We keep getting asked for a mini high-voltage digital servo for small and medium model aeroplanes, the kind that moves an aileron or elevator. I'd like our own. Think 20,000 a year, with a factory cost under 35 euros including the lead and one horn. It should make 0.56 N m at 7.4 V (5.7 kg at 10 mm) for short bursts and hold a third of that steadily. Unloaded it should swing 60° in 0.10 s at 7.4 V, and it needs 60° of travel each way. Pilots feel slop straight away, so no more than half a degree of free play at the horn, please.

It has to go into airframes people already own. The body drops into a 33.5 x 15.5 mm cut-out and is held by four screws through standard mini-servo rubber grommets, 4.4 mm at the neck, on a 40.2 x 7.5 mm pattern. There's 20 mm of room below the top of the rail and 20 mm above it, horn and screw included. Keep the whole thing under 30 g. The output takes the standard 25-tooth, 6 mm servo spline, and the horn's holes must take 1.4 mm clevis pins.

Power is 6.0 to 7.4 V from the receiver, 8.4 V off a fresh pack, through the usual three-way J-type plug at 2.54 mm pitch. It'll live with engine vibration, dust and the odd oily hand, but it doesn't need to survive a dunking. People will pull it out by the lead, and that mustn't tear anything off inside. How it's made and who makes it is up to you.

The designer's answer:

The brief gives me a box and a power. The box is 33.5 x 15.5 mm in plan. The power is 0.56 N m at stall and 600°/s unloaded, which is 100 rpm. The hard load case is a stalled horn. With the pushrod in the inner holes, 7.5 mm from the axis, it pulls 0.56 / 0.0075 = 75 N, well above the upper bearing.

## Folding 264:1 into 33 mm

A coreless motor of Ø12 x 13 fits the width and stands upright under a gear deck. Lying down, it would need a right-angle stage. Through its driver it gives 3.6 mN m at stall, drawing 2.3 A, and it runs at 40,500 rpm unloaded. If each mesh passes 88%, four stages of 264:1 give 3.6 x 264 x 0.60 = 570 mN m. Unloaded, the motor would turn the output at 40,500 / 264 = 153 rpm, or 60° in 0.065 s; whether the rotor can start and stop in the other 0.035 s has to be worked out.

Three stages would save a gear. But with the last stage at 2.4:1, the other two must make 10.5:1 each. At 6.6 mm centres that means a pinion of 1.15 mm pitch diameter, which can't run on a 1.4 mm pin. So I take four: 9:57, 8:36, 9:35 and 13:31.

Laid out in a row, four stages put 28.6 mm between motor and output, and 41 mm over the motor and last wheel. I fold them instead. Gears 1 and 3 share a long pin in the middle, and gear 2 stands over the motor. Motor and output are then 15.4 mm apart. Gear 2 is bell-shaped and sits over a hood on the deck, which carries its short pin; the motor pinion meets wheel 1 inside the hood.

The first stage is module 0.2, which needs no hob: the wheel is moulded and the pinion comes from drawn toothed wire. The next two are module 0.3, the finest hob I can count on, and the last is 0.4. The small pinions get positive profile shift. On the eight-tooth one, +0.6 leaves a wall of 0.3 mm between root and bore.

Torque sets the materials. Wheel 1 sees 0.02 N m and is acetal. Wheel 2 sees 0.08 N m and is brass. Wheel 3 sees 0.27 N m, and I estimate 420 MPa at its tooth roots, so it is hardened steel, as are the three pinions on the pins. The output gear is 7075 aluminium, hard anodised, at an estimated 270 MPa. In steel it would weigh about 5.3 g instead of 1.9 g and use up what is left of the 30 g. Both stresses lie below yield, about 900 MPa for the steel and 500 for the aluminium, so they suit bursts, not a life spent at stall. Fatigue life, and the teeth of wheels 1 and 2 with the acetal warm, must still be worked out.

Each of the first three wheels is pressed onto the turned-down teeth of its own pinion, so the teeth are also the key. The pinions can then be hobbed from end to end.

## What the horn feels

The output shaft runs in two ball bearings, 10.85 mm apart. Plain bushes cost less, but their running clearance would show at the horn. The teeth push with 0.56 / 0.0062 / cos 20° = 96 N. With the pushrod laid the worst way, the upper bearing (6 x 10 x 2.5) carries 75 x 17.65 / 10.85 + 96 x 6.0 / 10.85 = 175 N of its static 218 N. The lower one (5 x 9 x 2.5) carries at most 90 N of 168 N. They are pressed into the case and the shaft slips into both, so no pressing force goes through the balls.

The long pin is hardened bearing steel, Ø1.392. Taken as point loads between its bushes, gear 3 bends it to about 780 MPa at stall. That rules out soft wire.

The case is where the price decides. A machined aluminium middle would hold the gear centres closer. Three mouldings in PA6-GF30 serve the 35 euros better, so I mould it and put my tightest bands on the seats: ±0.05 mm for the bearings, and ±0.035 mm in a position zone of 0.105 mm for the pins and the motor's pilot. To keep meshes from jamming on that scatter I allow 0.03 to 0.04 mm of backlash a stage. The last stage alone then gives 0.03 / 6.2 = 0.28° at the horn, and all four give 0.46°. That leaves only 0.04° of the half degree for pins and bearings, so I report a miss below.

A potentiometer under the lower bearing reads the angle, again for price. A nylon key, tight on its shaft and in the output gear, joins the two at one angle only. The hard stops at ±90° are a lug under the output wheel and two blocks on the deck. Above that wheel, wheel 3 passes 0.25 mm away, so a lug has no room there.

## Closing the box

The case parts at the deck and 1.7 mm above the underside. The window in the hood runs down through the deck, so the mould needs no slide for it. A rim 2.4 mm high on the deck centres the top case before the pins reach their upper bushes, and lips on the cover guard parts of the lower seam. Four 1.6 x 20 screws run from the cover through to the top case.

The board is 15.8 x 12.7 mm and lies beside the motor, below the potentiometer. It carries a 5 A bridge and a current shunt, so the controller can fold a stall back to a third after a second. Two wires go to the motor and three to the potentiometer; none crosses a moving joint. The lead leaves through a soft TPE relief with its flange behind the wall, and a rib on the cover pinches the cores against the board before they reach their pads.

Assembly starts with the middle case: one bush, the lower bearing and the short pin. Gear 1 is lowered into its well, pushed 1.7 mm under the hood and caught by the long pin. Motor and potentiometer go in from below and are screwed fast. Gear 2, the output gear and gear 3 follow in that order, because wheel 3 overlaps the output wheel. The top case closes the train. Then come the soldered board, relief, cover and screws, and last the horn. For service, the four screws open both seams; the horn has to come off before the top case can lift.

## Against the brief

- **Torque, 0.56 N m:** 0.57 on paper at an assumed 88% a stage; to be tested.
- **A third, held steadily:** to be tested for heat and gear wear. It relies on the controller's current limit, whose program isn't part of this design yet.
- **60° in 0.10 s:** to be tested; the motor has speed in hand.
- **Travel, 60° each way:** met, with hard stops at 90°.
- **Free play, 0.5°:** missed. With pin and bearing play added to the backlash I estimate 0.9°. Less needs closer seats than I can mould at this price. Before release the bearing and pin seats must be machined, the pinion bores honed after hardening, and backlash and running play both cut, unless the buyer, whose answer isn't in yet, takes 0.9°, about 1.2° where the bearings sit loose, and 2 x 0.05 x tan 20° / 6.2 = 0.34° more where the last centres are moulded 0.05 mm too wide; whether that cure reaches 0.5°, and what it adds in price and mass, has to be worked out. None of this cure is in the model yet: it still has the moulded seats, the pinion bores as sized before hardening, and the backlash and running play given here.
- **Cut-out:** met by the body, at 33.3 x 15.2 mm. The fillets under the tabs reach 33.7 mm, so the grommets must hold the tabs off the rail. The relief stands out 5.5 mm, so the servo goes in tilted, lead end first; to be tried.
- **Grommets:** met, four Ø4.4 seats on 40.2 x 7.5 mm.
- **Room:** met, 17.9 mm below the tabs' underside and 16.4 mm above it, to the top of the horn screw.
- **Mass, 30 g:** to be weighed. It is 27 g as drawn, with a short lead and a bare board; the full lead and the board's components have to fit in the other 3 g.
- **Spline, horn holes and plug:** met, with 25 teeth at Ø5.9, contacts at 2.54 mm and holes Ø1.5 at their narrow end.
- **Supply to 8.4 V:** 2.6 A at stall against a 5 A bridge; to be tested hot. A full-speed reversal could draw twice that, so the controller must limit it. At stall the upper bearing would carry 175 x 8.4 / 7.4 = 199 N of 218 N, too close on a guessed efficiency: the current cap must be set from measured torque.
- **Dust and vibration:** to be tested. The upper rim is open beside gear 1's well, the cover's lips don't run all round, and nothing is sealed. PA6 stands oil; the relief's TPE has to be a grade that does.
- **Pull on the lead:** to be tested.
- **35 euros:** not costed; parts, moulds and labour at 20,000 a year must be summed before release. The moulded case, acetal wheel, drawn-wire pinion and potentiometer serve it.

Three more weak spots remain. The bearings are only 0.02 mm tight in seats moulded to ±0.05 mm, so some will sit up to 0.03 mm loose and add 0.03 / 6.2 = 0.28° of play at the horn. By estimate, about one servo in a hundred will have a tight mesh from the scatter of the centres. One that binds in flight can bring a model down on someone, so every servo must be run through its travel before packing and rejected if its motor draws too much; the first batch must set that limit before release. The pinion bores are sized before hardening and have only 0.008 to 0.015 mm of play, so the first batch must be gauged with the wheels pressed on.

design.py (build123d, millimetres) builds the pieces and their assembly, and ends with product, the parts list, where each made piece names the folder of its shop programs. Its other words: bodies: what moves as one, the first standing still; joins: how the copies of a body hold; joints: a tree, each at 0 in the pose drawn; stops: copies that meet at the end of a range; couples: gears, screws, belts and cables; cables: drawn only; order: each copy with the way it comes from, and how far; show: about six seconds of the product at work; stands: false if it is held, hung or bolted down; mounted: what a wall, door or bench holds; yearly: how many are made in a year; spec: the ratings, loads, sizes and flows of such a product; drives: what moves each axis; tools: tool points with their payload; tolerances: datums, sizes and fits that matter, by piece. Part 1 of 2:

FILE: design.py
"""Mini high-voltage digital servo: coreless motor, four spur stages, 25-tooth output, 0.56 N m."""

import math
from collections import namedtuple
from functools import cache

from build123d import *


# ---- Case, outside
LENGTH, WIDTH, HEIGHT = 32.9, 14.9, 27.5  # length and width at the upper seam; draft adds 0.26 toward the cover
CORNER_R = 1.0
DRAFT = 0.5
COVER_SEAM, DECK = 1.7, 16.5  # the two seams; the gear deck is level with the upper one
SHOULDER, EAVES, ROOF = 24.3, 26.4, 27.0
RAMP_MOTOR_END, RAMP_LEAD_END = 5.2, 4.8
EDGE_R, RAMP_R = 0.35, 2.0
PANEL_LENGTH, PANEL_WIDTH, PANEL_END_LEAN, PANEL_SIDE_LEAN, PANEL_R, PANEL_EDGE_R = 27.7, 13.0, 29, 9, 0.4, 0.15
BOSS_D = 12.0
LABEL_X, LABEL_LENGTH, LABEL_WIDTH, LABEL_T, LABEL_RECESS = -5.6, 7.5, 11.8, 0.1, 0.15
TAB_SPAN, TAB_WIDTH, TAB_UNDER, TAB_TOP, TAB_CORNER_R, TAB_ROOT_R = 46.0, 14.7, 17.9, 20.0, 0.8, 0.4
SLOT_PITCH_X, SLOT_PITCH_Y, SLOT_D, SLOT_THROAT = 40.2, 7.5, 4.4, 2.5  # seats for mini servo grommets
BAND_WIDTH, BAND_T = 8.8, 0.1  # raised band on the lead end
COVER_LENGTH, COVER_WIDTH, COVER_CORNER_R, COVER_DRAFT = 32.8, 14.8, 1.0, 3
SCREW_X, SCREW_Y = 14.85, 5.85
RECESS_D, RECESS_DEPTH, RECESS_MOUTH = 3.0, 0.9, 0.95

# ---- Case, inside
TOP_ROOM_LENGTH, TOP_ROOM_WIDTH, TOP_WALL = 31.0, 13.3, 1.1
LOW_ROOM_LENGTH, LOW_ROOM_WIDTH = 31.1, 13.1
LEDGE_WIDTH = 0.55  # the rim of the bay above the board
COLUMN_R = 1.7  # round each case screw
SCREW_HOLE, SCREW_PILOT = 1.7, 1.3
DECK_T, WALL = 1.8, 0.9
DECK_UNDER = DECK - DECK_T
LIP_T, LIP_H, LIP_PLAY = 0.8, 0.8, 0.05  # on the cover
REGISTER_H, REGISTER_PLAY = 2.4, 0.01  # the deck's rim centres the top case before the gear pins reach their bushes
WELL_DEPTH, WELL_PLAY, WELL_RUN = 0.5, 0.2, 1.7  # gear 1 is lowered into a well and pushed along it, under the hood; the well's end holds it for its pin
WELL_FLOOR, REGISTER_GAP = DECK - WELL_DEPTH, 5.0  # the rim is open on both sides of the well
LEAD_IN, LONG_LEAD_IN = 0.2, 0.3
GAP = 0.15  # between pieces that pass each other
NYLON_PRESS, PIN_PRESS = 0.02, 0.015  # of bearings and bushes, and of the short pin, in the mouldings
BEARING_BAND, AXLE_BAND, AXLE_POSITION = 0.05, 0.035, 0.105  # the moulded seats that set the gears' centres: plus or minus in size, and the zone of their axes

# ---- Gear train, 264:1
# stub: modules taken off the tips, to leave a land; backlash: mm taken off the tooth's thickness
Gear = namedtuple("Gear", "teeth module shift stub backlash")
PRESSURE_ANGLE, SHIFT, SMALL_SHIFT, STUB = 20, 0.4, 0.6, 0.2  # the eight-tooth pinion is shifted more, to leave a wall round its bore
MOTOR_PINION, WHEEL_1 = Gear(9, 0.2, SHIFT, STUB, 0.04), Gear(57, 0.2, -SHIFT, 0, 0)  # the brass gives all the backlash, and leaves the acetal full
PINION_1, WHEEL_2 = Gear(8, 0.3, SMALL_SHIFT, STUB, 0.015), Gear(36, 0.3, -SMALL_SHIFT, 0, 0.015)  # module 0.3 is the finest hob
PINION_2, WHEEL_3 = Gear(9, 0.3, SHIFT, STUB, 0.008), Gear(35, 0.3, -SHIFT, 0, 0.022)
PINION_3, OUTPUT_WHEEL = Gear(13, 0.4, SHIFT, 0, 0.018), Gear(31, 0.4, -SHIFT, 0, 0.012)
COAT = 0.025  # the hard anodising of the output gear, whose teeth are hobbed so much thinner than they finish
FACE_1, FACE_2, FACE_3, FACE_4 = 1.4, 1.0, 1.6, 3.0
OUTPUT_X = 7.2
CENTRE_X = OUTPUT_X - PINION_3.module * (PINION_3.teeth + OUTPUT_WHEEL.teeth) / 2
MOTOR_X = CENTRE_X - WHEEL_1.module * (MOTOR_PINION.teeth + WHEEL_1.teeth) / 2
FACE_GAP, END_PLAY = 0.25, 0.05  # between wheels that overlap, and at each thrust face: with all the float taken up, 0.1 is left
WHEEL_1_Z = WELL_FLOOR + FACE_GAP
WHEEL_2_Z = WHEEL_1_Z + FACE_1 + FACE_GAP
OUTPUT_Z = WHEEL_2_Z + FACE_2 + FACE_GAP
WHEEL_3_Z = OUTPUT_Z + FACE_4 + FACE_GAP
TRAIN_TOP = WHEEL_3_Z + FACE_3
SEAT_1, SEAT_2, SEAT_3 = 2.7, 2.9, 5.4  # pinion teeth turned down to key their wheels
CREST_1, CREST_2, CREST_3 = 2.1, 2.5, 4.9  # across the keys in the wheels; those of metal end above the root fillets that the hob leaves
PRESS, TIGHT, PINION_EDGE = 0.03, 0.01, 0.1  # interference in a wheel of acetal or brass, which gives way, and between hard metals
KEY_FLANK_PLAY, WHEEL_3_MOUTH, SPOT_ANGLE = 0.005, 5.8, 120  # hard wheel 3 grips on the tips alone, and has a lead-in
WEB_INNER_R, WEB_OUTER_R, WEB_SINK = 2.1, 4.4, 0.3  # wheel 1 is gated on a sunk web, so the stub clears wheel 2
BELL_D, BELL_BORE, BELL_H, BELL_WEB = 6.5, 5.1, 4.2, 1.2
PINION_2_Z = WHEEL_2_Z + BELL_H - BELL_WEB - 0.1
PINION_1_LENGTH = OUTPUT_Z - END_PLAY - WHEEL_1_Z
PINION_2_LENGTH = TRAIN_TOP - PINION_2_Z
PINION_3_LENGTH = TRAIN_TOP - OUTPUT_Z
MOTOR_PINION_Z, MOTOR_PINION_LENGTH, MOTOR_PINION_BORE = WHEEL_1_Z - LEAD_IN, FACE_1 + 2 * LEAD_IN, 0.8
PIN_BORE = 1.4  # the sized bores of gears and bushes
LONG_PIN_PLAY, SHORT_PIN_PLAY = 0.008, 0.015  # the short pin has more, as the brass wheel closes the bore of its thin pinion
LONG_PIN_D, SHORT_PIN_D = PIN_BORE - LONG_PIN_PLAY, PIN_BORE - SHORT_PIN_PLAY
BUSH_D, BUSH_LENGTH, BUSH_CHAMFER, BUSH_BOSS_D = 2.6, 1.5, 0.15, 4.4
UPPER_BUSH_Z = TRAIN_TOP + END_PLAY
PIN_TOP = UPPER_BUSH_Z + BUSH_LENGTH - 2 * END_PLAY
HOOD_D, HOOD_DRAFT, HOOD_WINDOW, SHORT_PIN_SEAT = 4.9, 3, 0.65, 1.8  # bridges the motor pinion, carries the short pin
HOOD_CEILING = MOTOR_PINION_Z + MOTOR_PINION_LENGTH + FACE_GAP
HOOD_TOP = PINION_2_Z - END_PLAY
SHORT_PIN_Z = HOOD_TOP - SHORT_PIN_SEAT
LONG_PIN_LENGTH, SHORT_PIN_LENGTH = PIN_TOP - DECK_UNDER, PIN_TOP - SHORT_PIN_Z

# ---- Output shaft: the standard 25-tooth servo spline, nominal 6 mm, a serration with straight flanks at 90 degrees
SPLINE_TEETH, SPLINE_D, SPLINE_ROOT_D, SPLINE_ROOT_FLAT = 25, 5.9, 5.5, 0.2
SPLINE_TOP, SPLINE_FOOT, SPLINE_CHAMFER, SPLINE_CHAMFER_H = 31.3, 27.4, 0.55, 0.8
# The bearings are pressed into roof and deck, 10.85 apart, and the shaft slips into both. At stall, with the pushrod laid
# the worst way, the upper one carries 175 N of its static 218, and the lower one 90 of its 168.
Bearing = namedtuple("Bearing", "bore outside width")
UPPER_BEARING, LOWER_BEARING = Bearing(6, 10, 2.5), Bearing(5, 9, 2.5)  # MR106 and MR95
UPPER_BEARING_Z = TRAIN_TOP + FACE_GAP
LOWER_BEARING_Z = WELL_FLOOR - 0.1 - LOWER_BEARING.width
JOURNAL_PLAY, JOURNAL_LEAD_IN = 0.004, 0.7  # h5; the spline's hob runs out in the upper journal's long lead-in
UPPER_JOURNAL_D, LOWER_JOURNAL_D = UPPER_BEARING.bore - JOURNAL_PLAY, LOWER_BEARING.bore - JOURNAL_PLAY
COLLAR_D, LOWER_COLLAR_D, NECK_D, SHAFT_HOLE = 6.4, 5.6, 5.2, 6.3
COLLAR_TOP = UPPER_BEARING_Z - END_PLAY  # the case screws put no thrust on the bearings
UPPER_RELIEF_D, LOWER_RELIEF_D, RELIEF_H = 8.6, 7.6, 0.1  # keep the shoulders off the inner rings
KEY_D, KEY_FLAT, KEY_LENGTH, KEY_PRESS, KEY_GRIP = 3.4, 1.4, 2.4, 0.04, 0.02  # flat: from the axis
CHIP_ROOM, DRILL_ANGLE = 0.4, 140
THREAD_D, THREAD_PITCH, THREAD_DEPTH, TAP_DRILL, TAP_DRILL_DEPTH = 2.6, 0.45, 5.6, 2.15, 7.0  # M2.6
TRAVEL, THROW = 90, 60  # each way: to the hard stops, and as commanded
LUG_R, LUG_WIDTH, LUG_ROOT_R, LUG_Z = 5.5, 2.4, 1.7, DECK + FACE_GAP  # the stop, in one with the output wheel
STOP_BLOCK_T = 3.6

# ---- Motor, potentiometer and board
MOTOR_D, MOTOR_LENGTH, MOTOR_SHAFT_D, MOTOR_BOSS_D, MOTOR_BOSS_H = 12.0, 13.0, 1.0, 2.7, 1.0
PILOT_PLAY = 0.01  # motor and potentiometer are centred by their bosses; the motor's sets the first mesh
MOTOR_PLAY = 0.2  # in the pocket and the screw holes, which locate nothing
MOTOR_SCREW_Y, MOTOR_THREAD_DEPTH = 4.25, 2.2
TERMINAL_X, TERMINAL_Y, TERMINAL_H = 1.5, 3.4, 0.6
POT_SIDE, POT_H, POT_PILOT_D, POT_PILOT_H = 9.0, 4.0, 3.2, 0.8
POT_SHAFT_D, POT_FLAT, POT_LUG_Y, POT_LUG_PITCH, POT_LUG_H = 2.0, 0.5, 3.2, 2.5, 1.2  # a D shaft; flat: from the axis
SEAT_FLOOR = LOWER_BEARING_Z - 2 * RELIEF_H
POT_TOP = SEAT_FLOOR - WALL
POT_Z = POT_TOP - POT_H
POT_SCREW_PITCH, POT_SCREW_PILOT, POT_BOSS_D, POT_CLAMP = 12.0, 1.15, 3.4, 0.1  # both bosses end short of its underside, so the screw heads clamp it
POT_RIB_PITCH, POT_RIB_H = 5.0, 3.0  # four ribs clock its body
BOARD_X0, BOARD_X1, BOARD_WIDTH, BOARD_T, BOARD_Z = -1.9, 13.9, 12.7, 0.8, 3.6
BOARD_NOTCH_X, BOARD_NOTCH_Y = 12.9, 3.9
LEDGE = BOARD_Z + BOARD_T
POST_X, POST_Y, POST_SIDE = (-1.2, 12.0), 5.75, 1.2
LEAD_PADS = [(10.6, -2.1), (10.6, 0), (10.6, 2.1)]  # ground, supply, signal
MOTOR_PADS = [(-0.3, -1.3), (-0.3, 1.3)]
POT_PADS = [(2.0, -5.1), (3.6, -5.1), (5.2, -5.1)]  # 3.3 V, wiper, ground
LEAD_HOLE, WIRE_HOLE = 0.8, 0.6

# ---- Strain relief, lead and plug
LEAD_Z, CORE_D = 2.8, 1.35
RELIEF_X = LENGTH / 2 + (DECK - COVER_SEAM) * math.tan(math.radians(DRAFT)) + BAND_T
RELIEF_COLLAR, RELIEF_ROOT, RELIEF_TIP = (6.6, 4.0), (5.8, 3.3), (5.3, 2.6)  # width, height
RELIEF_COLLAR_T, RELIEF_LENGTH = 0.75, 5.5
RELIEF_NECK, RELIEF_FLANGE, RELIEF_FLANGE_T, RELIEF_FLANGE_R = (5.4, 2.4), (8.0, 3.8), 1.5, 1.2  # the flange lies behind the wall all round
RELIEF_SQUEEZE = 0.3  # the cover presses the neck onto the lead by so much
RELIEF_NECK_LENGTH = RELIEF_X - LOW_ROOM_LENGTH / 2 + END_PLAY
PINCH_X, PINCH = 12.9, 0.25  # a rib of the cover presses the cores against the board by so much, and keeps a tug off the pads
PLUG_LENGTH, PLUG_WIDTH, PLUG_T, PLUG_PITCH = 14.0, 7.8, 2.6, 2.54  # J-type servo plug
PLUG_X, LEAD_SPLIT = 43.0, 6.0  # the lead is drawn short

# ---- Horn, as supplied with the servo and fitted for use
HORN_D, HORN_T, HUB_D, HUB_H, HUB_FILLET = 21.0, 2.0, 7.8, 3.55, 0.5
RING_D, RING_BORE, RING_H, GROOVE_D, GROOVE_DEPTH, RIB_T, RIBS = 7.1, 5.8, 0.45, 9.0, 0.6, 0.45, 8
HORN_WEB, HORN_GRIP, HORN_TIP_PLAY = 1.3, 0.03, 0.03  # the socket is tight on the flanks, and clear of crests and roots
LINK_HOLE_D, LINK_R_MIDDLE, LINK_R_SIDE, LINK_ANGLE = 1.5, 7.5, 8.25, 25
HORN_ANGLE = 12 * 360 / SPLINE_TEETH

# ---- Screws: thread, length, head diameter and height
Screw = namedtuple("Screw", "d length head_d head_h")
CASE_SCREW = Screw(1.6, 20, 2.7, 0.7)
HORN_SCREW = Screw(THREAD_D, 6, 4.5, 1.7)
MOTOR_SCREW = Screw(1.6, 3.5, 2.8, 0.5)
POT_SCREW = Screw(1.4, 3.5, 4.4, 0.8)

ON_BASE = (Align.CENTER, Align.CENTER, Align.MIN)


def tan(degrees):
    return math.tan(math.radians(degrees))


def tip_d(gear):
    return gear.module * (gear.teeth + 2 + 2 * gear.shift - 2 * gear.stub)


def root_d(gear):
    return gear.module * (gear.teeth - 2.5 + 2 * gear.shift)


def flanks(gear, inner_d=None, outer_d=None, grow=0.0, points=3):
    """For each tooth, the points of its rising and its falling flank; one tooth stands on +x. grow: added to each face."""
    angle = math.radians(PRESSURE_ANGLE)
    pitch_r = gear.module * gear.teeth / 2
    base_r = pitch_r * math.cos(angle)
    low, high = (inner_d or root_d(gear)) / 2, (outer_d or tip_d(gear)) / 2
    thickness = gear.module * (math.pi / 2 + 2 * gear.shift * math.tan(angle)) - gear.backlash + 2 * grow

    def half_angle(r):
        roll = math.acos(min(base_r / r, 1))
        return thickness / (2 * pitch_r) + math.tan(angle) - angle - math.tan(roll) + roll

    def point(r, turn):
        return r * math.cos(turn), r * math.sin(turn)

    radii = [low + (high - low) * k / (points - 1) for k in range(points)]
    middles = [2 * math.pi * k / gear.teeth for k in range(gear.teeth)]
    return [([point(r, m - half_angle(r)) for r in radii], [point(r, m + half_angle(r)) for r in radii[::-1]]) for m in middles]


def teeth(gear, **limits):
    """The outline of a spur gear."""
    all_teeth = flanks(gear, **limits)
    with BuildSketch() as outline:
        with BuildLine():
            for (rising, falling), (following, _) in zip(all_teeth, all_teeth[1:] + all_teeth[:1]):
                ThreePointArc(*rising)
                RadiusArc(rising[-1], falling[0], -math.hypot(*rising[-1]))
                ThreePointArc(*falling)
                RadiusArc(falling[-1], following[0], -math.hypot(*falling[-1]))
        make_face()
    return outline.sketch


def spline_outline(outside_d, grip=0.0, root_play=0.0):
    """The corners of the serration, with its crests at outside_d; a groove lies on +x. grip: how far each flank is moved into the teeth."""
    root_r, crest_r = SPLINE_ROOT_D / 2 + root_play, outside_d / 2
    apex = (SPLINE_ROOT_D - SPLINE_ROOT_FLAT) / 2 - grip * math.sqrt(2)
    at_root, at_crest = (math.pi / 4 - math.asin(apex / r / math.sqrt(2)) for r in (root_r, crest_r))
    groove = [(crest_r, -at_crest), (root_r, -at_root), (root_r, at_root), (crest_r, at_crest)]
    pitch = 2 * math.pi / SPLINE_TEETH
    return [(r * math.cos(k * pitch + turn), r * math.sin(k * pitch + turn)) for k in range(SPLINE_TEETH) for r, turn in groove]


def keyed_bore(crest_d, seat_d, press=PRESS, flank_play=-PRESS / 2):
    """The toothed hole of a wheel, for the turned-down teeth of its pinion."""
    return dict(inner_d=crest_d, outer_d=seat_d - press, grow=flank_play)


WHEEL_1_BORE, WHEEL_2_BORE = keyed_bore(CREST_1, SEAT_1), keyed_bore(CREST_2, SEAT_2)
WHEEL_3_BORE = keyed_bore(CREST_3, SEAT_3, TIGHT, KEY_FLANK_PLAY)


def flatted(d, flat):
    """A round with one flat, on the +x side, so far from its centre."""
    with BuildSketch() as outline:
        Circle(d / 2)
        with Locations((flat, 0)):
            Rectangle(d, d, align=(Align.MIN, Align.CENTER), mode=Mode.SUBTRACT)
    return outline.sketch


def tapered(outline, wide, narrow, angle=DRAFT):
    """A drafted prism that has the outline at the height `wide` and leans in toward the height `narrow`."""
    neutral = Plane((0, 0, wide), z_dir=(0, 0, narrow - wide))
    with BuildPart() as prism:
        extrude(outline.moved(Location((0, 0, wide))), amount=abs(narrow - wide), dir=neutral.z_dir)
        draft(prism.faces().filter_by(Axis.Z, reverse=True), neutral, angle)
    return prism.part


def post(d, wide, narrow, angle=DRAFT):
    """A drafted round boss or hole on the z axis, d across at the height `wide`."""
    small = d / 2 - abs(narrow - wide) * tan(angle)
    radii = (d / 2, small) if narrow > wide else (small, d / 2)
    return Solid.make_cone(*radii, abs(narrow - wide), Plane.XY.offset(min(wide, narrow)))


def turned(*points):
    """The solid that the (radius, height) points sweep about z."""
    with BuildPart() as body:
        with BuildSketch(Plane.XZ):
            Polygon(*points, align=None)
        revolve(axis=Axis.Z)
    return body.part


def seat(d, mouth, floor, lead_in=LEAD_IN):
    """A straight hole on the z axis between two heights, with a lead-in at its mouth."""
    inward = math.copysign(lead_in, floor - mouth)
    return turned((0, mouth), (d / 2 + lead_in, mouth), (d / 2, mouth + inward), (d / 2, floor), (0, floor))


def rounded(length, width, radius, x=0.0, y=0.0):
    with BuildSketch() as outline:
        with Locations((x, y)):
            RectangleRounded(length, width, radius)
    return outline.sketch


def room_plan(length, width, inset=0.0):
    """The inside of a case part, with a column left round each corner screw."""
    column = COLUMN_R + inset
    with BuildSketch() as plan:
        Rectangle(length - 2 * inset, width - 2 * inset)
        with GridLocations(2 * (SCREW_X + 2), 2 * (SCREW_Y + 2), 2, 2):
            RectangleRounded(2 * (column + 2), 2 * (column + 2), column - 0.3, mode=Mode.SUBTRACT)
    return plan.sketch


def screw_places():
    return GridLocations(2 * SCREW_X, 2 * SCREW_Y, 2, 2)


def under_eaves(drop=0.0):
    """All that lies under the ramps and eaves of the top case, lowered by drop."""
    rise, end = EAVES - SHOULDER, LENGTH / 2
    with BuildPart() as body:
        with BuildSketch(Plane.XZ) as side:
            Polygon((-end - RAMP_MOTOR_END, DECK), (end + RAMP_LEAD_END, DECK), (end + RAMP_LEAD_END, SHOULDER - rise - drop),
                    (end - RAMP_LEAD_END, EAVES - drop), (-end + RAMP_MOTOR_END, EAVES - drop),
                    (-end - RAMP_MOTOR_END, SHOULDER - rise - drop), align=None)
            fillet(side.vertices().group_by(Axis.Y)[-1], RAMP_R)
        extrude(amount=WIDTH, both=True)
    return body.part


def roof_panel(inset=0.0):
    """The raised roof, with sloping ends; inset gives the hollow under it."""
    depth = ROOF - SHOULDER + 0.6
    length, width = PANEL_LENGTH - 2 * inset, PANEL_WIDTH - 2 * inset
    with BuildPart() as panel:
        with BuildSketch(Plane.XY.offset(ROOF - inset - depth)):
            Rectangle(length + 2 * depth * tan(PANEL_END_LEAN), width + 2 * depth * tan(PANEL_SIDE_LEAN))
        with BuildSketch(Plane.XY.offset(ROOF - inset)):
            Rectangle(length, width)
        loft(ruled=True)
        fillet(panel.edges().group_by(Axis.Z)[1], PANEL_R)
        if not inset:
            fillet(panel.faces().sort_by(Axis.Z)[-1].edges(), PANEL_EDGE_R)
    return panel.part


def top_wall():
    """The outside of the top case without its tabs and roof."""
    plan = rounded(LENGTH, WIDTH, CORNER_R)
    with BuildPart() as wall:
        add(tapered(plan, TAB_UNDER, ROOF))
        add(tapered(plan, TAB_UNDER, DECK))
        add(under_eaves(), mode=Mode.INTERSECT)
        fillet([e for e in wall.edges() if e.bounding_box().min.Z > SHOULDER - 1 and abs(e.center().X) + abs(e.center().Y) > 1
                and (abs(e.center().Y) > 1 or abs(e.center().X) > LENGTH / 2 - 1)], EDGE_R)
    return wall.part


def tabs():
    """Both mounting tabs, blended into the end walls."""
    plan = rounded(LENGTH, WIDTH, CORNER_R)
    with BuildPart() as flange:
        add(tapered(plan, TAB_UNDER, TAB_TOP + 1))
        add(tapered(plan, TAB_UNDER, TAB_UNDER - 1))
        with Locations((0, 0, TAB_UNDER)):
            Box(TAB_SPAN + 4, WIDTH + 4, TAB_TOP - TAB_UNDER, align=ON_BASE)
        level = flange.edges().filter_by(lambda e: e.bounding_box().size.Z < 0.01 and TAB_UNDER - 0.1 < e.center().Z < TAB_TOP + 0.1)
        fillet(level.filter_by(lambda e: abs(e.center().X) < LENGTH / 2 + 1 and abs(e.center().Y) < WIDTH / 2 + 1), TAB_ROOT_R)
        with BuildSketch(mode=Mode.PRIVATE) as outline:
            RectangleRounded(TAB_SPAN, TAB_WIDTH, TAB_CORNER_R)
            with GridLocations(SLOT_PITCH_X, SLOT_PITCH_Y, 2, 2):
                Circle(SLOT_D / 2, mode=Mode.SUBTRACT)
            with GridLocations(TAB_SPAN, SLOT_PITCH_Y, 2, 2):
                Rectangle(TAB_SPAN - SLOT_PITCH_X, SLOT_THROAT, mode=Mode.SUBTRACT)
        add(tapered(outline.sketch, TAB_UNDER - TAB_ROOT_R - 0.1, TAB_TOP + TAB_ROOT_R + 0.1), mode=Mode.INTERSECT)
    return flange.part


@cache
def make_top_case():
    seat_top, boss_face = UPPER_BEARING_Z + UPPER_BEARING.width, UPPER_BUSH_Z + GAP
    with BuildPart(mode=Mode.PRIVATE) as room:
        add(tapered(room_plan(TOP_ROOM_LENGTH, TOP_ROOM_WIDTH), DECK, ROOF))
        add(under_eaves(TOP_WALL), mode=Mode.INTERSECT)
        add(roof_panel(TOP_WALL + LABEL_RECESS) & tapered(room_plan(TOP_ROOM_LENGTH, TOP_ROOM_WIDTH, 0.3), DECK, ROOF))
        # Bosses for the two pin bushes, and the ring that holds the upper bearing
        with Locations((CENTRE_X, 0), (MOTOR_X, 0)):
            add(post(BUSH_BOSS_D, ROOF, boss_face), mode=Mode.SUBTRACT)
        with Locations((OUTPUT_X, 0)):
            add(post(BOSS_D, ROOF, UPPER_BEARING_Z), mode=Mode.SUBTRACT)
        add(tapered(rounded(BOSS_D / 2, WIDTH, 0.3, OUTPUT_X), ROOF, UPPER_BEARING_Z), mode=Mode.SUBTRACT)
        add(tapered(rounded(LENGTH / 2 - MOTOR_X, WALL, 0.2, (LENGTH / 2 + MOTOR_X) / 2), ROOF, UPPER_BEARING_Z + 0.2), mode=Mode.SUBTRACT)
    with BuildPart() as case:
        add(top_wall())
        add(roof_panel() & tapered(rounded(LENGTH - 1, WIDTH - 0.8, CORNER_R), DECK, HEIGHT))
        add(tabs())
        with Locations((OUTPUT_X, 0)):
            add(post(BOSS_D, ROOF - 0.1, HEIGHT, 5))
        fillet(case.edges().group_by(Axis.Z)[-1], 0.15)
        add(tapered(rounded(LABEL_LENGTH + 0.3, LABEL_WIDTH + 0.3, 0.4, LABEL_X), ROOF, ROOF - LABEL_RECESS, 5), mode=Mode.SUBTRACT)
        add(room.part, mode=Mode.SUBTRACT)
        with Locations((OUTPUT_X, 0)):
            add(seat(UPPER_BEARING.outside - NYLON_PRESS, UPPER_BEARING_Z, seat_top, LONG_LEAD_IN), mode=Mode.SUBTRACT)
            add(turned((0, seat_top), (UPPER_RELIEF_D / 2, seat_top), (UPPER_RELIEF_D / 2 - RELIEF_H, seat_top + RELIEF_H), (SHAFT_HOLE / 2, seat_top + RELIEF_H),
                       (SHAFT_HOLE / 2, HEIGHT), (0, HEIGHT)), mode=Mode.SUBTRACT)
        with Locations((CENTRE_X, 0), (MOTOR_X, 0)):
            add(seat(BUSH_D - NYLON_PRESS, boss_face, UPPER_BUSH_Z + BUSH_LENGTH), mode=Mode.SUBTRACT)
        pilot_top = SHOULDER - 0.6
        with screw_places():
            add(turned((0, DECK), (SCREW_HOLE / 2, DECK), (SCREW_PILOT / 2, DECK + 0.4), (SCREW_PILOT / 2, pilot_top), (0, pilot_top)), mode=Mode.SUBTRACT)
    return case.part


def hood_window():
    """The opening through which wheel 1 reaches the motor pinion; it goes through the deck, so the mould needs no slide."""
    with BuildSketch() as plan:
        with Locations((MOTOR_X + HOOD_WINDOW, 0)):
            Rectangle(HOOD_D / 2 + GAP - HOOD_WINDOW, HOOD_D + 2 * GAP, align=(Align.MIN, Align.CENTER))
    return tapered(plan.sketch, DECK_UNDER, HOOD_CEILING, 1.5)


def lead_notch():
    """The seat of the strain relief's neck, shared by the middle case and the cover."""
    width, height = RELIEF_NECK
    with BuildPart() as notch:
        with BuildSketch(Plane.YZ.offset(SCREW_X)):
            with Locations((0, LEAD_Z)):
                RectangleRounded(width, height, 0.5)
        extrude(amount=RELIEF_X - SCREW_X + 1)
    return notch.part


def band(depth):
    """The raised band on the lead end, taken so deep into the case."""
    with BuildSketch() as plan:
        with Locations((RELIEF_X, 0)):
            Rectangle(depth, BAND_WIDTH, align=(Align.MAX, Align.CENTER))
    return tapered(plan.sketch, COVER_SEAM, DECK)


def register():
    """The rim on the deck that centres the top case, and the two blocks in it that stop the output's lug."""
    top = DECK + REGISTER_H
    with BuildSketch() as inside:
        add(room_plan(TOP_ROOM_LENGTH, TOP_ROOM_WIDTH, REGISTER_PLAY + LIP_T))
        with Locations((OUTPUT_X - LUG_WIDTH / 2 - REGISTER_H * tan(DRAFT), 0)):
            Rectangle(STOP_BLOCK_T, WIDTH, align=(Align.MAX, Align.CENTER), mode=Mode.SUBTRACT)
    with BuildPart() as rim:
        add(tapered(room_plan(TOP_ROOM_LENGTH, TOP_ROOM_WIDTH, REGISTER_PLAY), DECK, top))
        chamfer(rim.faces().sort_by(Axis.Z)[-1].edges(), LONG_LEAD_IN)
        for room in inside.faces():
            add(tapered(room, top, DECK), mode=Mode.SUBTRACT)
        add(tapered(rounded(REGISTER_GAP, WIDTH, 0.2, CENTRE_X + WELL_RUN / 2), top, DECK), mode=Mode.SUBTRACT)
    return rim.part


@cache
def make_middle_case():
    flare = 2 * (DECK - COVER_SEAM) * tan(DRAFT)
    pocket_d = MOTOR_D + MOTOR_PLAY + 2 * (DECK_UNDER - LEDGE) * tan(DRAFT)
    rim_top, seat_d, pilot_top = DECK + REGISTER_H, LOWER_BEARING.outside - NYLON_PRESS, DECK_UNDER + MOTOR_BOSS_H
    with BuildSketch() as bay:
        add(room_plan(LOW_ROOM_LENGTH, LOW_ROOM_WIDTH, LIP_PLAY))
        with Locations((BOARD_X1, 0)):
            Rectangle(LENGTH, WIDTH, align=(Align.MIN, Align.CENTER), mode=Mode.INTERSECT)
        add(room_plan(LOW_ROOM_LENGTH, LOW_ROOM_WIDTH, LEDGE_WIDTH))
        with Locations((MOTOR_X, 0)):
            Circle(pocket_d / 2 + WALL, mode=Mode.SUBTRACT)
        with Locations((BOARD_X0, 0)):
            Rectangle(LENGTH, WIDTH, align=(Align.MAX, Align.CENTER), mode=Mode.SUBTRACT)
    with BuildSketch() as well:
        with Locations((CENTRE_X + WELL_RUN / 2, 0)):
            SlotCenterToCenter(WELL_RUN, tip_d(WHEEL_1) + 2 * WELL_PLAY)
    with BuildPart() as case:
        add(tapered(rounded(LENGTH + flare, WIDTH + flare, CORNER_R + flare / 2), COVER_SEAM, DECK))
        add(band(1))
        # Underside: board room and bay
        add(tapered(room_plan(LOW_ROOM_LENGTH, LOW_ROOM_WIDTH), COVER_SEAM, LEDGE), mode=Mode.SUBTRACT)
        add(tapered(bay.sketch, LEDGE, DECK_UNDER), mode=Mode.SUBTRACT)
        with Locations((BOARD_X0 - 0.1 - WALL / 2, 0)), GridLocations(0, LOW_ROOM_WIDTH - 0.8, 1, 2):
            add(tapered(rounded(WALL, 1.6, 0.2), LEDGE, BOARD_Z - 0.4))
        # The lower bearing's housing, and under it the potentiometer's screw bosses and ribs
        boss_length, rib_length = LOW_ROOM_LENGTH / 2 - OUTPUT_X - POT_SIDE / 2 + WALL / 2, (LOW_ROOM_WIDTH - POT_SIDE) / 2
        with Locations((OUTPUT_X, 0)):
            add(post(LOWER_BEARING.outside + 2 * TOP_WALL, DECK_UNDER, POT_TOP))
            add(tapered(rounded(POT_RIB_PITCH + 2 * WALL, LOW_ROOM_WIDTH, 0.2), DECK_UNDER, POT_TOP))
            with GridLocations(POT_SIDE + boss_length, 0, 2, 1):
                add(tapered(rounded(boss_length, POT_BOSS_D, 0.3), DECK_UNDER, POT_Z + POT_CLAMP))
            with GridLocations(POT_RIB_PITCH, POT_SIDE + rib_length, 2, 2):
                add(tapered(rounded(WALL, rib_length, 0.4), POT_TOP, POT_TOP - POT_RIB_H))
        with Locations((MOTOR_X, 0)):
            add(post(pocket_d, LEDGE, DECK_UNDER), mode=Mode.SUBTRACT)
        add(lead_notch(), mode=Mode.SUBTRACT)
        # Deck: rim, well, hood and bearing seat
        add(register())
        add(tapered(well.sketch, rim_top, WELL_FLOOR), mode=Mode.SUBTRACT)
        with Locations((MOTOR_X, 0)):
            add(post(HOOD_D, DECK_UNDER, HOOD_TOP, HOOD_DRAFT))
        with Locations((OUTPUT_X, 0)):
            add(turned((0, SEAT_FLOOR), (LOWER_RELIEF_D / 2 - RELIEF_H, SEAT_FLOOR), (LOWER_RELIEF_D / 2, LOWER_BEARING_Z), (seat_d / 2, LOWER_BEARING_Z),
                       (seat_d / 2, WELL_FLOOR - LONG_LEAD_IN), (seat_d / 2 + 0.1, WELL_FLOOR), (seat_d / 2 + GAP, rim_top), (0, rim_top)), mode=Mode.SUBTRACT)
            add(seat(POT_PILOT_D + PILOT_PLAY, POT_TOP, SEAT_FLOOR), mode=Mode.SUBTRACT)
        # Holes
        add(hood_window(), mode=Mode.SUBTRACT)
        with Locations((MOTOR_X, 0)):
            add(seat(MOTOR_BOSS_D + PILOT_PLAY, DECK_UNDER, pilot_top, LONG_LEAD_IN), mode=Mode.SUBTRACT)
            add(post(MOTOR_BOSS_D + PILOT_PLAY, pilot_top, HOOD_CEILING), mode=Mode.SUBTRACT)
            add(seat(SHORT_PIN_D - PIN_PRESS, HOOD_TOP, SHORT_PIN_Z, BUSH_CHAMFER), mode=Mode.SUBTRACT)
        with Locations((CENTRE_X, 0)):
            add(seat(BUSH_D - NYLON_PRESS, WELL_FLOOR, DECK_UNDER), mode=Mode.SUBTRACT)
        with Locations((MOTOR_X, 0, DECK_UNDER)), GridLocations(0, 2 * MOTOR_SCREW_Y, 1, 2):
            Cylinder((MOTOR_SCREW.d + MOTOR_PLAY) / 2, DECK_T, align=ON_BASE, mode=Mode.SUBTRACT)
        with Locations((OUTPUT_X, 0)), GridLocations(POT_SCREW_PITCH, 0, 2, 1):
            add(seat(POT_SCREW_PILOT, POT_Z + POT_CLAMP, POT_TOP, GAP), mode=Mode.SUBTRACT)
        with screw_places():
            add(post(SCREW_HOLE + flare, COVER_SEAM, DECK), mode=Mode.SUBTRACT)
    return case.part


@cache
def make_bottom_cover():
    inside = LIP_PLAY + LIP_T
    with BuildSketch() as recess:
        Circle(RECESS_D / 2)
        with Locations((-RECESS_MOUTH, -RECESS_MOUTH)):
            Rectangle(RECESS_D + 1, RECESS_D + 1, align=Align.MIN)
    lip_x0, lip_x1 = MOTOR_X + MOTOR_D / 4, SCREW_X - COLUMN_R - LIP_PLAY  # the side lips stop short of the motor
    with BuildPart() as cover:
        add(tapered(rounded(COVER_LENGTH, COVER_WIDTH, COVER_CORNER_R), COVER_SEAM, 0, COVER_DRAFT))
        for turn, (sx, sy) in enumerate(((1, 1), (-1, 1), (-1, -1), (1, -1))):
            with Locations(Location((sx * SCREW_X, sy * SCREW_Y), 90 * turn)):
                add(tapered(recess.sketch, 0, RECESS_DEPTH, 2), mode=Mode.SUBTRACT)
        fillet(cover.edges().group_by(Axis.Z)[0], 0.2)
        add(tapered(room_plan(LOW_ROOM_LENGTH, LOW_ROOM_WIDTH, inside), COVER_SEAM, WALL, 3), mode=Mode.SUBTRACT)
        with Locations((MOTOR_X, 0)):
            add(post(MOTOR_D + 2 * GAP, COVER_SEAM, WALL, 3), mode=Mode.SUBTRACT)
        with GridLocations(0, LOW_ROOM_WIDTH - inside - LIP_PLAY, 1, 2):
            add(tapered(rounded(lip_x1 - lip_x0, LIP_T, 0.2, (lip_x0 + lip_x1) / 2), COVER_SEAM, COVER_SEAM + LIP_H, 3))
        add(tapered(rounded(LIP_T, 2 * (SCREW_Y - COLUMN_R - LIP_PLAY), 0.2, (inside + LIP_PLAY - LOW_ROOM_LENGTH) / 2), COVER_SEAM, COVER_SEAM + LIP_H, 3))
        # Posts press the board against its ledge
        for x in POST_X:
            with GridLocations(0, 2 * POST_Y, 1, 2):
                add(tapered(rounded(POST_SIDE, POST_SIDE, 0.2, x), WALL, BOARD_Z, 1))
        # The lead's anchorage: a seat for the relief's neck, a pocket for its flange, and the rib that pinches the cores
        add(lead_notch(), mode=Mode.SUBTRACT)
        with BuildSketch(Plane.YZ.offset(RELIEF_X - RELIEF_NECK_LENGTH)):
            with Locations((0, LEAD_Z)):
                RectangleRounded(*RELIEF_FLANGE, RELIEF_FLANGE_R)
        extrude(amount=-RELIEF_FLANGE_T - GAP, mode=Mode.SUBTRACT)
        add(tapered(rounded(WALL, RELIEF_FLANGE[0], 0.35, PINCH_X), WALL, BOARD_Z - CORE_D + PINCH, 2))
        fillet(cover.faces().filter_by(Plane.XY).sort_by_distance((PINCH_X, 0, BOARD_Z))[0].edges(), 0.2)
        with screw_places():
            Cylinder(SCREW_HOLE / 2 + 0.05, COVER_SEAM, align=ON_BASE, mode=Mode.SUBTRACT)
    return cover.part


def pinion_profile(gear, length, bore, seat_d=None, seat=None):
    """The turned blank of a pinion; seat: the heights between which its teeth are turned down."""
    tip, edge = tip_d(gear) / 2, PINION_EDGE
    if seat is None:
        outside = [(tip - edge, 0), (tip, edge), (tip, length - edge), (tip - edge, length)]
    elif seat[0] == 0:
        outside = [(seat_d / 2 - edge, 0), (seat_d / 2, edge), (seat_d / 2, seat[1]), (tip, seat[1]), (tip, length - edge), (tip - edge, length)]
    else:
        outside = [(tip - edge, 0), (tip, edge), (tip, seat[0]), (seat_d / 2, seat[0]), (seat_d / 2, length - edge), (seat_d / 2 - edge, length)]
    return [(bore / 2, 0), *outside, (bore / 2, length)]


MOTOR_PINION_BLANK = pinion_profile(MOTOR_PINION, MOTOR_PINION_LENGTH, MOTOR_PINION_BORE)
PINION_1_BLANK = pinion_profile(PINION_1, PINION_1_LENGTH, PIN_BORE, SEAT_1, (0, FACE_1))
PINION_2_SEAT, PINION_3_SEAT = (0, WHEEL_2_Z + BELL_H - PINION_2_Z), (PINION_3_LENGTH - FACE_3, PINION_3_LENGTH)
PINION_2_BLANK = pinion_profile(PINION_2, PINION_2_LENGTH, PIN_BORE, SEAT_2, PINION_2_SEAT)
PINION_3_BLANK = pinion_profile(PINION_3, PINION_3_LENGTH, PIN_BORE, SEAT_3, PINION_3_SEAT)


def pinion(gear, blank):
    with BuildPart() as part:
        add(turned(*blank))
        extrude(teeth(gear, outer_d=tip_d(gear) + 0.02), amount=blank[-1][1], mode=Mode.INTERSECT)
    return part.part


def make_motor_pinion():
    return pinion(MOTOR_PINION, MOTOR_PINION_BLANK)


def make_pinion_1():
    return pinion(PINION_1, PINION_1_BLANK)


def make_pinion_2():
    return pinion(PINION_2, PINION_2_BLANK)


def make_pinion_3():
    return pinion(PINION_3, PINION_3_BLANK)


def make_wheel_1():
    with BuildPart() as wheel:
        extrude(teeth(WHEEL_1), amount=FACE_1)
        add(turned((WEB_INNER_R, FACE_1), (WEB_INNER_R + WEB_SINK, FACE_1 - WEB_SINK), (WEB_OUTER_R - WEB_SINK, FACE_1 - WEB_SINK), (WEB_OUTER_R, FACE_1)),
            mode=Mode.SUBTRACT)
        extrude(teeth(PINION_1, **WHEEL_1_BORE).rotate(Axis.Z, 180 / PINION_1.teeth), amount=FACE_1, mode=Mode.SUBTRACT)
    return wheel.part


def make_wheel_2():
    """Bell-shaped, to stand over the hood of the deck."""
    with BuildPart() as wheel:
        extrude(teeth(WHEEL_2), amount=FACE_2)
        Cylinder(BELL_D / 2, BELL_H, align=ON_BASE)
        chamfer(wheel.edges().group_by(Axis.Z)[-1], LEAD_IN)
        Cylinder(BELL_BORE / 2, BELL_H - BELL_WEB, align=ON_BASE, mode=Mode.SUBTRACT)
        extrude(teeth(PINION_2, **WHEEL_2_BORE), amount=BELL_H, mode=Mode.SUBTRACT)
    return wheel.part


def make_wheel_3():
    with BuildPart() as wheel:
        extrude(teeth(WHEEL_3), amount=FACE_3)
        extrude(teeth(PINION_3, **WHEEL_3_BORE), amount=FACE_3, mode=Mode.SUBTRACT)
        Cone(WHEEL_3_MOUTH / 2, 0, WHEEL_3_MOUTH / 2 / tan(SPOT_ANGLE / 2), align=ON_BASE, mode=Mode.SUBTRACT)
    return wheel.part


# Along the output gear, from the end of its lower journal
(GEAR_LUG, GEAR_WHEEL, GEAR_SHOULDER, GEAR_NECK, GEAR_SPLINE, GEAR_LENGTH) = (
    z - LOWER_BEARING_Z for z in (LUG_Z, OUTPUT_Z, COLLAR_TOP, UPPER_BEARING_Z + UPPER_BEARING.width, SPLINE_FOOT, SPLINE_TOP))


def make_output_gear():
    """Last wheel, stop lug, shaft and spline in one; z = 0 is the end of the lower journal, and the lug stands on +x."""
    lower_r, upper_r, spline_r, pilot_end = LOWER_JOURNAL_D / 2, UPPER_JOURNAL_D / 2, SPLINE_D / 2, KEY_LENGTH + CHIP_ROOM
    drill_end = GEAR_LENGTH - TAP_DRILL_DEPTH
    with BuildPart(mode=Mode.PRIVATE) as splined:
        with BuildSketch(Plane.XY.offset(GEAR_SPLINE)):
            Polygon(*spline_outline(SPLINE_D), align=None)
        extrude(amount=GEAR_LENGTH - GEAR_SPLINE)
        add(turned((0, GEAR_SPLINE), (spline_r + SPLINE_CHAMFER, GEAR_SPLINE), (spline_r + SPLINE_CHAMFER, GEAR_LENGTH - 2 * SPLINE_CHAMFER_H),
                   (spline_r - SPLINE_CHAMFER, GEAR_LENGTH), (0, GEAR_LENGTH)), mode=Mode.INTERSECT)
    with BuildPart() as gear:
        add(turned((0, 0), (lower_r - LEAD_IN, 0), (lower_r, LEAD_IN), (lower_r, LOWER_BEARING.width), (LOWER_COLLAR_D / 2, LOWER_BEARING.width),
                   (LOWER_COLLAR_D / 2, GEAR_WHEEL), (COLLAR_D / 2, GEAR_WHEEL + FACE_4), (COLLAR_D / 2, GEAR_SHOULDER), (upper_r, GEAR_SHOULDER),
                   (upper_r, GEAR_NECK - JOURNAL_LEAD_IN), (upper_r - LEAD_IN / 2, GEAR_NECK), (NECK_D / 2, GEAR_NECK), (NECK_D / 2, GEAR_SPLINE), (0, GEAR_SPLINE)))
        extrude(teeth(OUTPUT_WHEEL).moved(Location((0, 0, GEAR_WHEEL))), amount=FACE_4)
        add(splined.part)
        with BuildSketch(Plane.XY.offset(GEAR_LUG)) as lug:
            Rectangle(2 * LUG_R, LUG_WIDTH, align=(Align.MIN, Align.CENTER))
            Circle(LUG_R, mode=Mode.INTERSECT)
            Circle(LOWER_COLLAR_D / 2)
            fillet(lug.vertices().filter_by(lambda v: 0 < v.X < LOWER_COLLAR_D / 2 and abs(v.Y) > LUG_WIDTH / 4), LUG_ROOT_R)
        extrude(amount=GEAR_WHEEL - GEAR_LUG)
        # The key's socket, with its flat toward the lug
        add(turned((0, 0), (KEY_D / 2 + GAP, 0), (KEY_FLAT, (KEY_D / 2 + GAP - KEY_FLAT) / tan(SPOT_ANGLE / 2)), (KEY_FLAT, pilot_end),
                   (0, pilot_end + KEY_FLAT / tan(DRILL_ANGLE / 2))), mode=Mode.SUBTRACT)
        extrude(flatted(KEY_D, KEY_FLAT), amount=KEY_LENGTH, mode=Mode.SUBTRACT)
        add(seat(THREAD_D, GEAR_LENGTH, GEAR_LENGTH - THREAD_DEPTH), mode=Mode.SUBTRACT)
        add(turned((0, GEAR_LENGTH), (TAP_DRILL / 2, GEAR_LENGTH), (TAP_DRILL / 2, drill_end), (0, drill_end - TAP_DRILL / 2 / tan(DRILL_ANGLE / 2))), mode=Mode.SUBTRACT)
    return gear.part


def make_key():
    """Turns the potentiometer's shaft with the output gear. It has one flat outside and one inside, so lug and wiper go together at one angle only;
    it is tight on both, so the feedback has no slack."""
    with BuildPart() as key:
        extrude(flatted(KEY_D + KEY_PRESS, KEY_FLAT + KEY_PRESS / 2), amount=KEY_LENGTH)
        chamfer(key.edges().group_by(Axis.Z)[-1], LEAD_IN)
        extrude(flatted(POT_SHAFT_D, POT_FLAT - KEY_GRIP), amount=KEY_LENGTH, mode=Mode.SUBTRACT)
        chamfer(key.faces().sort_by(Axis.Z)[0].inner_wires()[0].edges(), LONG_LEAD_IN)
    return key.part


def pin_profile(d, length):
    return [(d / 2 - LEAD_IN, 0), (d / 2, LONG_LEAD_IN), (d / 2, length - LONG_LEAD_IN), (d / 2 - LEAD_IN, length)]


def pin(d, length):
    with BuildPart() as part:
        add(turned((0, 0), *pin_profile(d, length), (0, length)))
    return part.part


def make_long_pin():
    return pin(LONG_PIN_D, LONG_PIN_LENGTH)


def make_short_pin():
    return pin(SHORT_PIN_D, SHORT_PIN_LENGTH)


def make_bush():
    """Alike at both ends."""
    # Knurled outside, to grip in the moulding, and drawn plain
    with BuildPart() as bush:
        Cylinder(BUSH_D / 2, BUSH_LENGTH, align=ON_BASE)
        Cylinder(PIN_BORE / 2, BUSH_LENGTH, align=ON_BASE, mode=Mode.SUBTRACT)
        chamfer(bush.edges().filter_by(GeomType.CIRCLE), BUSH_CHAMFER)
    return bush.part

@cache
def make_horn():
    """z = 0 is the disc's underside, level with the tip of the spline."""
    floor, ring_top = HORN_T - GROOVE_DEPTH, HORN_T + RING_H
    with BuildPart() as horn:
        with BuildSketch(Plane.XZ) as section:
            Polygon((0, -HUB_H), (HUB_D / 2 - 0.04, -HUB_H), (HUB_D / 2, 0), (HORN_D / 2, 0), (HORN_D / 2 - 0.04, HORN_T), (GROOVE_D / 2, HORN_T),
                    (GROOVE_D / 2 - 0.1, floor), (RING_D / 2 + 0.1, floor), (RING_D / 2, ring_top), (RING_BORE / 2, ring_top),
                    (RING_BORE / 2 - 0.3, HORN_WEB), (0, HORN_WEB), align=None)
            fillet(section.vertices().sort_by_distance((HUB_D / 2, 0))[0], HUB_FILLET)
            fillet(section.vertices().sort_by_distance((HORN_D / 2, HORN_T))[0], 0.15)
        revolve(axis=Axis.Z)
        with BuildPart(mode=Mode.PRIVATE) as rib:
            with BuildSketch(Plane.XZ):
                Polygon((RING_D / 2 - 0.2, floor), (GROOVE_D / 2 + 0.1, floor), (GROOVE_D / 2 + 0.1, HORN_T - 0.05), (RING_D / 2 - 0.2, ring_top - 0.05), align=None)
            extrude(amount=RIB_T / 2, both=True)
        with PolarLocations(0, RIBS):
            add(rib.part)
        with BuildSketch(Plane.XY.offset(-HUB_H)):
            Polygon(*spline_outline(SPLINE_D + 2 * HORN_TIP_PLAY, HORN_GRIP, HORN_TIP_PLAY), align=None)
        extrude(amount=HUB_H, mode=Mode.SUBTRACT)
        add(turned((0, -HUB_H), (SPLINE_D / 2 + 0.1, -HUB_H), (SPLINE_ROOT_D / 2 - 0.1, 0.5 - HUB_H), (0, 0.5 - HUB_H)), mode=Mode.SUBTRACT)
        Cylinder(THREAD_D / 2 + 0.1, HORN_WEB, align=ON_BASE, mode=Mode.SUBTRACT)
        for radius, start in ((LINK_R_MIDDLE, 0), (LINK_R_SIDE, LINK_ANGLE), (LINK_R_SIDE, -LINK_ANGLE)):
            with PolarLocations(radius, 4, start):
                add(post(LINK_HOLE_D + 0.03, HORN_T, 0), mode=Mode.SUBTRACT)
    return horn.part


def relief_bore(length):
    """The way of the three-core lead through the strain relief."""
    with BuildPart() as bore:
        with BuildSketch(Plane.YZ.offset(-RELIEF_NECK_LENGTH - RELIEF_FLANGE_T)):
            SlotOverall(3 * CORE_D, CORE_D)
        extrude(amount=length)
    return bore.part


def make_strain_relief():
    """Along x; x = 0 is the face that lies on the case."""
    with BuildPart() as relief:
        with BuildSketch(Plane.YZ):
            RectangleRounded(*RELIEF_COLLAR, 0.9)
        extrude(amount=RELIEF_COLLAR_T)
        fillet(relief.edges().group_by(Axis.X)[-1], 0.3)
        for x, size in ((RELIEF_COLLAR_T, RELIEF_ROOT), (RELIEF_LENGTH, RELIEF_TIP)):
            with BuildSketch(Plane.YZ.offset(x)):
                RectangleRounded(*size, 0.5)
        loft(ruled=True)
        fillet(relief.edges().group_by(Axis.X)[-1], 0.3)
        with BuildSketch(Plane.YZ):
            RectangleRounded(RELIEF_NECK[0], RELIEF_NECK[1] + RELIEF_SQUEEZE, 0.5)
        extrude(amount=-RELIEF_NECK_LENGTH)
        with BuildSketch(Plane.YZ.offset(-RELIEF_NECK_LENGTH)):
            RectangleRounded(*RELIEF_FLANGE, RELIEF_FLANGE_R)
        extrude(amount=-RELIEF_FLANGE_T)
        add(relief_bore(RELIEF_FLANGE_T + RELIEF_NECK_LENGTH + RELIEF_LENGTH), mode=Mode.SUBTRACT)
    return relief.part


def board_outline():
    half = BOARD_WIDTH / 2
    side = [(BOARD_X0, half), (BOARD_NOTCH_X, half), (BOARD_NOTCH_X, BOARD_NOTCH_Y + 0.6), (BOARD_NOTCH_X + 0.6, BOARD_NOTCH_Y), (BOARD_X1, BOARD_NOTCH_Y)]
    return [(x, -y) for x, y in side] + side[::-1]


def make_board():
    with BuildPart() as board:
        with BuildSketch():
            Polygon(*board_outline(), align=None)
            with Locations(*LEAD_PADS):
                Circle(LEAD_HOLE / 2, mode=Mode.SUBTRACT)
            with Locations(*MOTOR_PADS, *POT_PADS):
                Circle(WIRE_HOLE / 2, mode=Mode.SUBTRACT)
        extrude(amount=BOARD_T)
    return board.part


def make_label():
    with BuildPart() as label:
        extrude(rounded(LABEL_LENGTH, LABEL_WIDTH, 0.5), amount=LABEL_T)
    return label.part


# ---- Bought units

def make_motor_stator():
    """Steel can, end cap, sleeve bearings and inner magnet; z = 0 is the front face."""
    can, journal = MOTOR_D / 2, MOTOR_SHAFT_D / 2 + 0.02
    with BuildPart() as stator:
        add(turned((0, -MOTOR_LENGTH), (can - 0.3, -MOTOR_LENGTH), (can, 0.3 - MOTOR_LENGTH), (can, -0.3), (can - 0.3, 0), (MOTOR_BOSS_D / 2, 0),
                   (MOTOR_BOSS_D / 2, MOTOR_BOSS_H), (journal, MOTOR_BOSS_H), (journal, -10.2), (4.5, -10.2), (4.5, -2.6), (can - 0.7, -2.6),
                   (can - 0.7, 1 - MOTOR_LENGTH), (0, 1 - MOTOR_LENGTH)))
        with Locations((0, 0, -MOTOR_THREAD_DEPTH)), GridLocations(0, 2 * MOTOR_SCREW_Y, 1, 2):
            Cylinder(MOTOR_SCREW.d / 2, MOTOR_THREAD_DEPTH, align=ON_BASE, mode=Mode.SUBTRACT)
        with Locations((TERMINAL_X, 0, -MOTOR_LENGTH - TERMINAL_H)), GridLocations(0, 2 * TERMINAL_Y, 1, 2):
            Box(0.3, 1.2, TERMINAL_H, align=ON_BASE)
    return stator.part


def make_motor_rotor():
    """Shaft, commutator and cup winding; the shaft's end is stepped for the pinion."""
    # The end's knurl is drawn as a plain seat
    shaft, seat, step = MOTOR_SHAFT_D / 2, (MOTOR_PINION_BORE + TIGHT) / 2, MOTOR_PINION_Z - DECK_UNDER
    end = step + MOTOR_PINION_LENGTH
    with BuildPart() as rotor:
        add(turned((0, 1.05 - MOTOR_LENGTH), (0.9, 1.05 - MOTOR_LENGTH), (0.9, -11.0), (5.15, -11.0), (5.15, -2.9), (4.65, -2.9), (4.65, -10.35),
                   (shaft, -10.35), (shaft, step), (seat, step), (seat, end - 0.1), (seat - 0.1, end), (0, end)))
    return rotor.part


def make_pot_body():
    """z = 0 is the underside of its case."""
    with BuildPart() as body:
        extrude(rounded(POT_SIDE, POT_SIDE, 1.0), amount=POT_H)
        Cylinder(POT_PILOT_D / 2, POT_H + POT_PILOT_H, align=ON_BASE)
        with Locations((0, 0, 0.8)):
            Cylinder(POT_SHAFT_D / 2 + 0.02, POT_H, align=ON_BASE, mode=Mode.SUBTRACT)
        with Locations((0, 0, 1.2)):
            Cylinder(3.8, 1.4, align=ON_BASE, mode=Mode.SUBTRACT)
        with Locations((0, POT_LUG_Y, -POT_LUG_H)), GridLocations(POT_LUG_PITCH, 0, 3, 1):
            Box(0.9, 0.3, POT_LUG_H, align=ON_BASE)
    return body.part


def make_pot_shaft():
    """Shaft and wiper carrier, at mid-travel."""
    shaft, step = POT_SHAFT_D / 2, SEAT_FLOOR - POT_Z
    with BuildPart() as rotor:
        add(turned((0, 0.85), (shaft, 0.85), (shaft, 1.25), (3.6, 1.25), (3.6, 2.55), (shaft, 2.55), (shaft, step), (0, step)))
        extrude(flatted(POT_SHAFT_D, POT_FLAT).moved(Location((0, 0, step))), amount=KEY_LENGTH)
        chamfer(rotor.edges().group_by(Axis.Z)[-1], LEAD_IN)
    return rotor.part


def inner_ring(bearing):
    with BuildPart() as ring:
        Cylinder(bearing.bore / 2 + 0.5, bearing.width, align=ON_BASE)
        Cylinder(bearing.bore / 2, bearing.width, align=ON_BASE, mode=Mode.SUBTRACT)
        chamfer(ring.edges().filter_by(GeomType.CIRCLE).group_by(SortBy.RADIUS)[0], 0.12)
    return ring.part


def outer_ring(bearing):
    """With the balls and cage, which stand back from its faces."""
    inner, outer, width = bearing.bore / 2 + 0.53, bearing.outside / 2, bearing.width
    with BuildPart() as ring:
        add(turned((inner, 0.2), (outer - 0.5, 0.2), (outer - 0.5, 0), (outer, 0), (outer, width), (outer - 0.5, width), (outer - 0.5, width - 0.2), (inner, width - 0.2)))
        chamfer(ring.edges().filter_by(GeomType.CIRCLE).group_by(SortBy.RADIUS)[-1], 0.12)
    return ring.part


def screw(size, recess_d):
    """A cross-recessed pan head screw; z = 0 is the face under its head."""
    shank, head, floor = size.d / 2, size.head_d / 2, size.head_h - 0.4 * recess_d
    with BuildPart(mode=Mode.PRIVATE) as recess:
        with BuildSketch(Plane.XY.offset(floor)) as cross:
            Rectangle(2 * recess_d, 0.3 * recess_d)
            Rectangle(0.3 * recess_d, 2 * recess_d)
            fillet(cross.vertices().sort_by_distance((0, 0, 0))[:4], 0.25 * recess_d)
        extrude(amount=size.head_h - floor)
        add(turned((0, floor), (recess_d / 6, floor), (recess_d / 2, size.head_h), (0, size.head_h)), mode=Mode.INTERSECT)
    with BuildPart() as part:
        with BuildSketch(Plane.XZ) as section:
            Polygon((0, -size.length), (0.75 * shank, -size.length), (shank, 0.5 * shank - size.length), (shank, 0), (head, 0), (head, size.head_h), (0, size.head_h), align=None)
            fillet(section.vertices().sort_by_distance((head, size.head_h))[0], 0.45 * size.head_h)
        revolve(axis=Axis.Z)
        add(recess.part, mode=Mode.SUBTRACT)
    return part.part


def make_plug_housing():
    """Along x; the cores enter at x = 0, and the key rib is on the signal side."""
    with BuildPart() as housing:
        Box(PLUG_LENGTH, PLUG_WIDTH, PLUG_T, align=(Align.MIN, Align.CENTER, Align.MIN))
        with Locations((PLUG_LENGTH, PLUG_WIDTH / 2, PLUG_T)):
            Box(9, 1.0, 0.7, align=(Align.MAX, Align.MIN, Align.MAX))
        with Locations((0, 0, PLUG_T / 2)), GridLocations(0, PLUG_PITCH, 1, 3):
            Box(PLUG_LENGTH - 0.8, 1.7, 1.7, align=(Align.MIN, Align.CENTER, Align.CENTER), mode=Mode.SUBTRACT)
            Box(PLUG_LENGTH, 1.0, 1.0, align=(Align.MIN, Align.CENTER, Align.CENTER), mode=Mode.SUBTRACT)
        with Locations((7.5, 0, PLUG_T)), GridLocations(0, PLUG_PITCH, 1, 3):
            Box(2.5, 1.4, 1.0, mode=Mode.SUBTRACT)
    return housing.part


def make_plug_contact():
    """A crimp socket for a 0.64 square pin; x = 0 is its crimp end."""
    with BuildPart() as contact:
        Box(PLUG_LENGTH - 2.8, 1.7, 1.7, align=(Align.MIN, Align.CENTER, Align.CENTER))
        with Locations((4, 0, 0)):
            Box(PLUG_LENGTH, 0.7, 0.7, align=(Align.MIN, Align.CENTER, Align.CENTER), mode=Mode.SUBTRACT)
    return contact.part


if __name__ == "__main__":
    bush, case_screw, motor_screw, contact = make_bush(), screw(CASE_SCREW, 1.6), screw(MOTOR_SCREW, 1.6), make_plug_contact()
    pot_screw, plug = screw(POT_SCREW, 1.8), Location((PLUG_X, 0, 0))
    assembly = Compound(children=[
        Location((0, 0, 0)) * make_middle_case(),  # Middle case-1
        Location((0, 0, 0)) * make_top_case(),  # Top case-1
        Location((0, 0, 0)) * make_bottom_cover(),  # Bottom cover-1
        *[Location((x, y, RECESS_DEPTH), (180, 0, 0)) * case_screw for x in (-SCREW_X, SCREW_X) for y in (-SCREW_Y, SCREW_Y)],  # Case screw
        Location((LABEL_X, 0, ROOF - LABEL_RECESS)) * make_label(),  # Label-1
        Location((CENTRE_X, 0, DECK_UNDER)) * bush,  # Pin bush-1
        Location((CENTRE_X, 0, UPPER_BUSH_Z)) * bush,  # Pin bush-2
        Location((MOTOR_X, 0, UPPER_BUSH_Z)) * bush,  # Pin bush-3
        Location((CENTRE_X, 0, DECK_UNDER)) * make_long_pin(),  # Long pin-1
        Location((MOTOR_X, 0, SHORT_PIN_Z)) * make_short_pin(),  # Short pin-1
        Location((MOTOR_X, 0, DECK_UNDER)) * make_motor_stator(),  # Motor stator-1
        Location((MOTOR_X, 0, DECK_UNDER)) * make_motor_rotor(),  # Motor rotor-1
        *[Location((MOTOR_X, y, DECK)) * motor_screw for y in (-MOTOR_SCREW_Y, MOTOR_SCREW_Y)],  # Motor screw
        Location((MOTOR_X, 0, MOTOR_PINION_Z)) * make_motor_pinion(),  # Motor pinion-1
        Location((CENTRE_X, 0, WHEEL_1_Z)) * make_wheel_1(),  # Wheel 1-1
        Location((CENTRE_X, 0, WHEEL_1_Z), 180 / PINION_1.teeth) * make_pinion_1(),  # Pinion 1-1
        Location((MOTOR_X, 0, WHEEL_2_Z)) * make_wheel_2(),  # Wheel 2-1
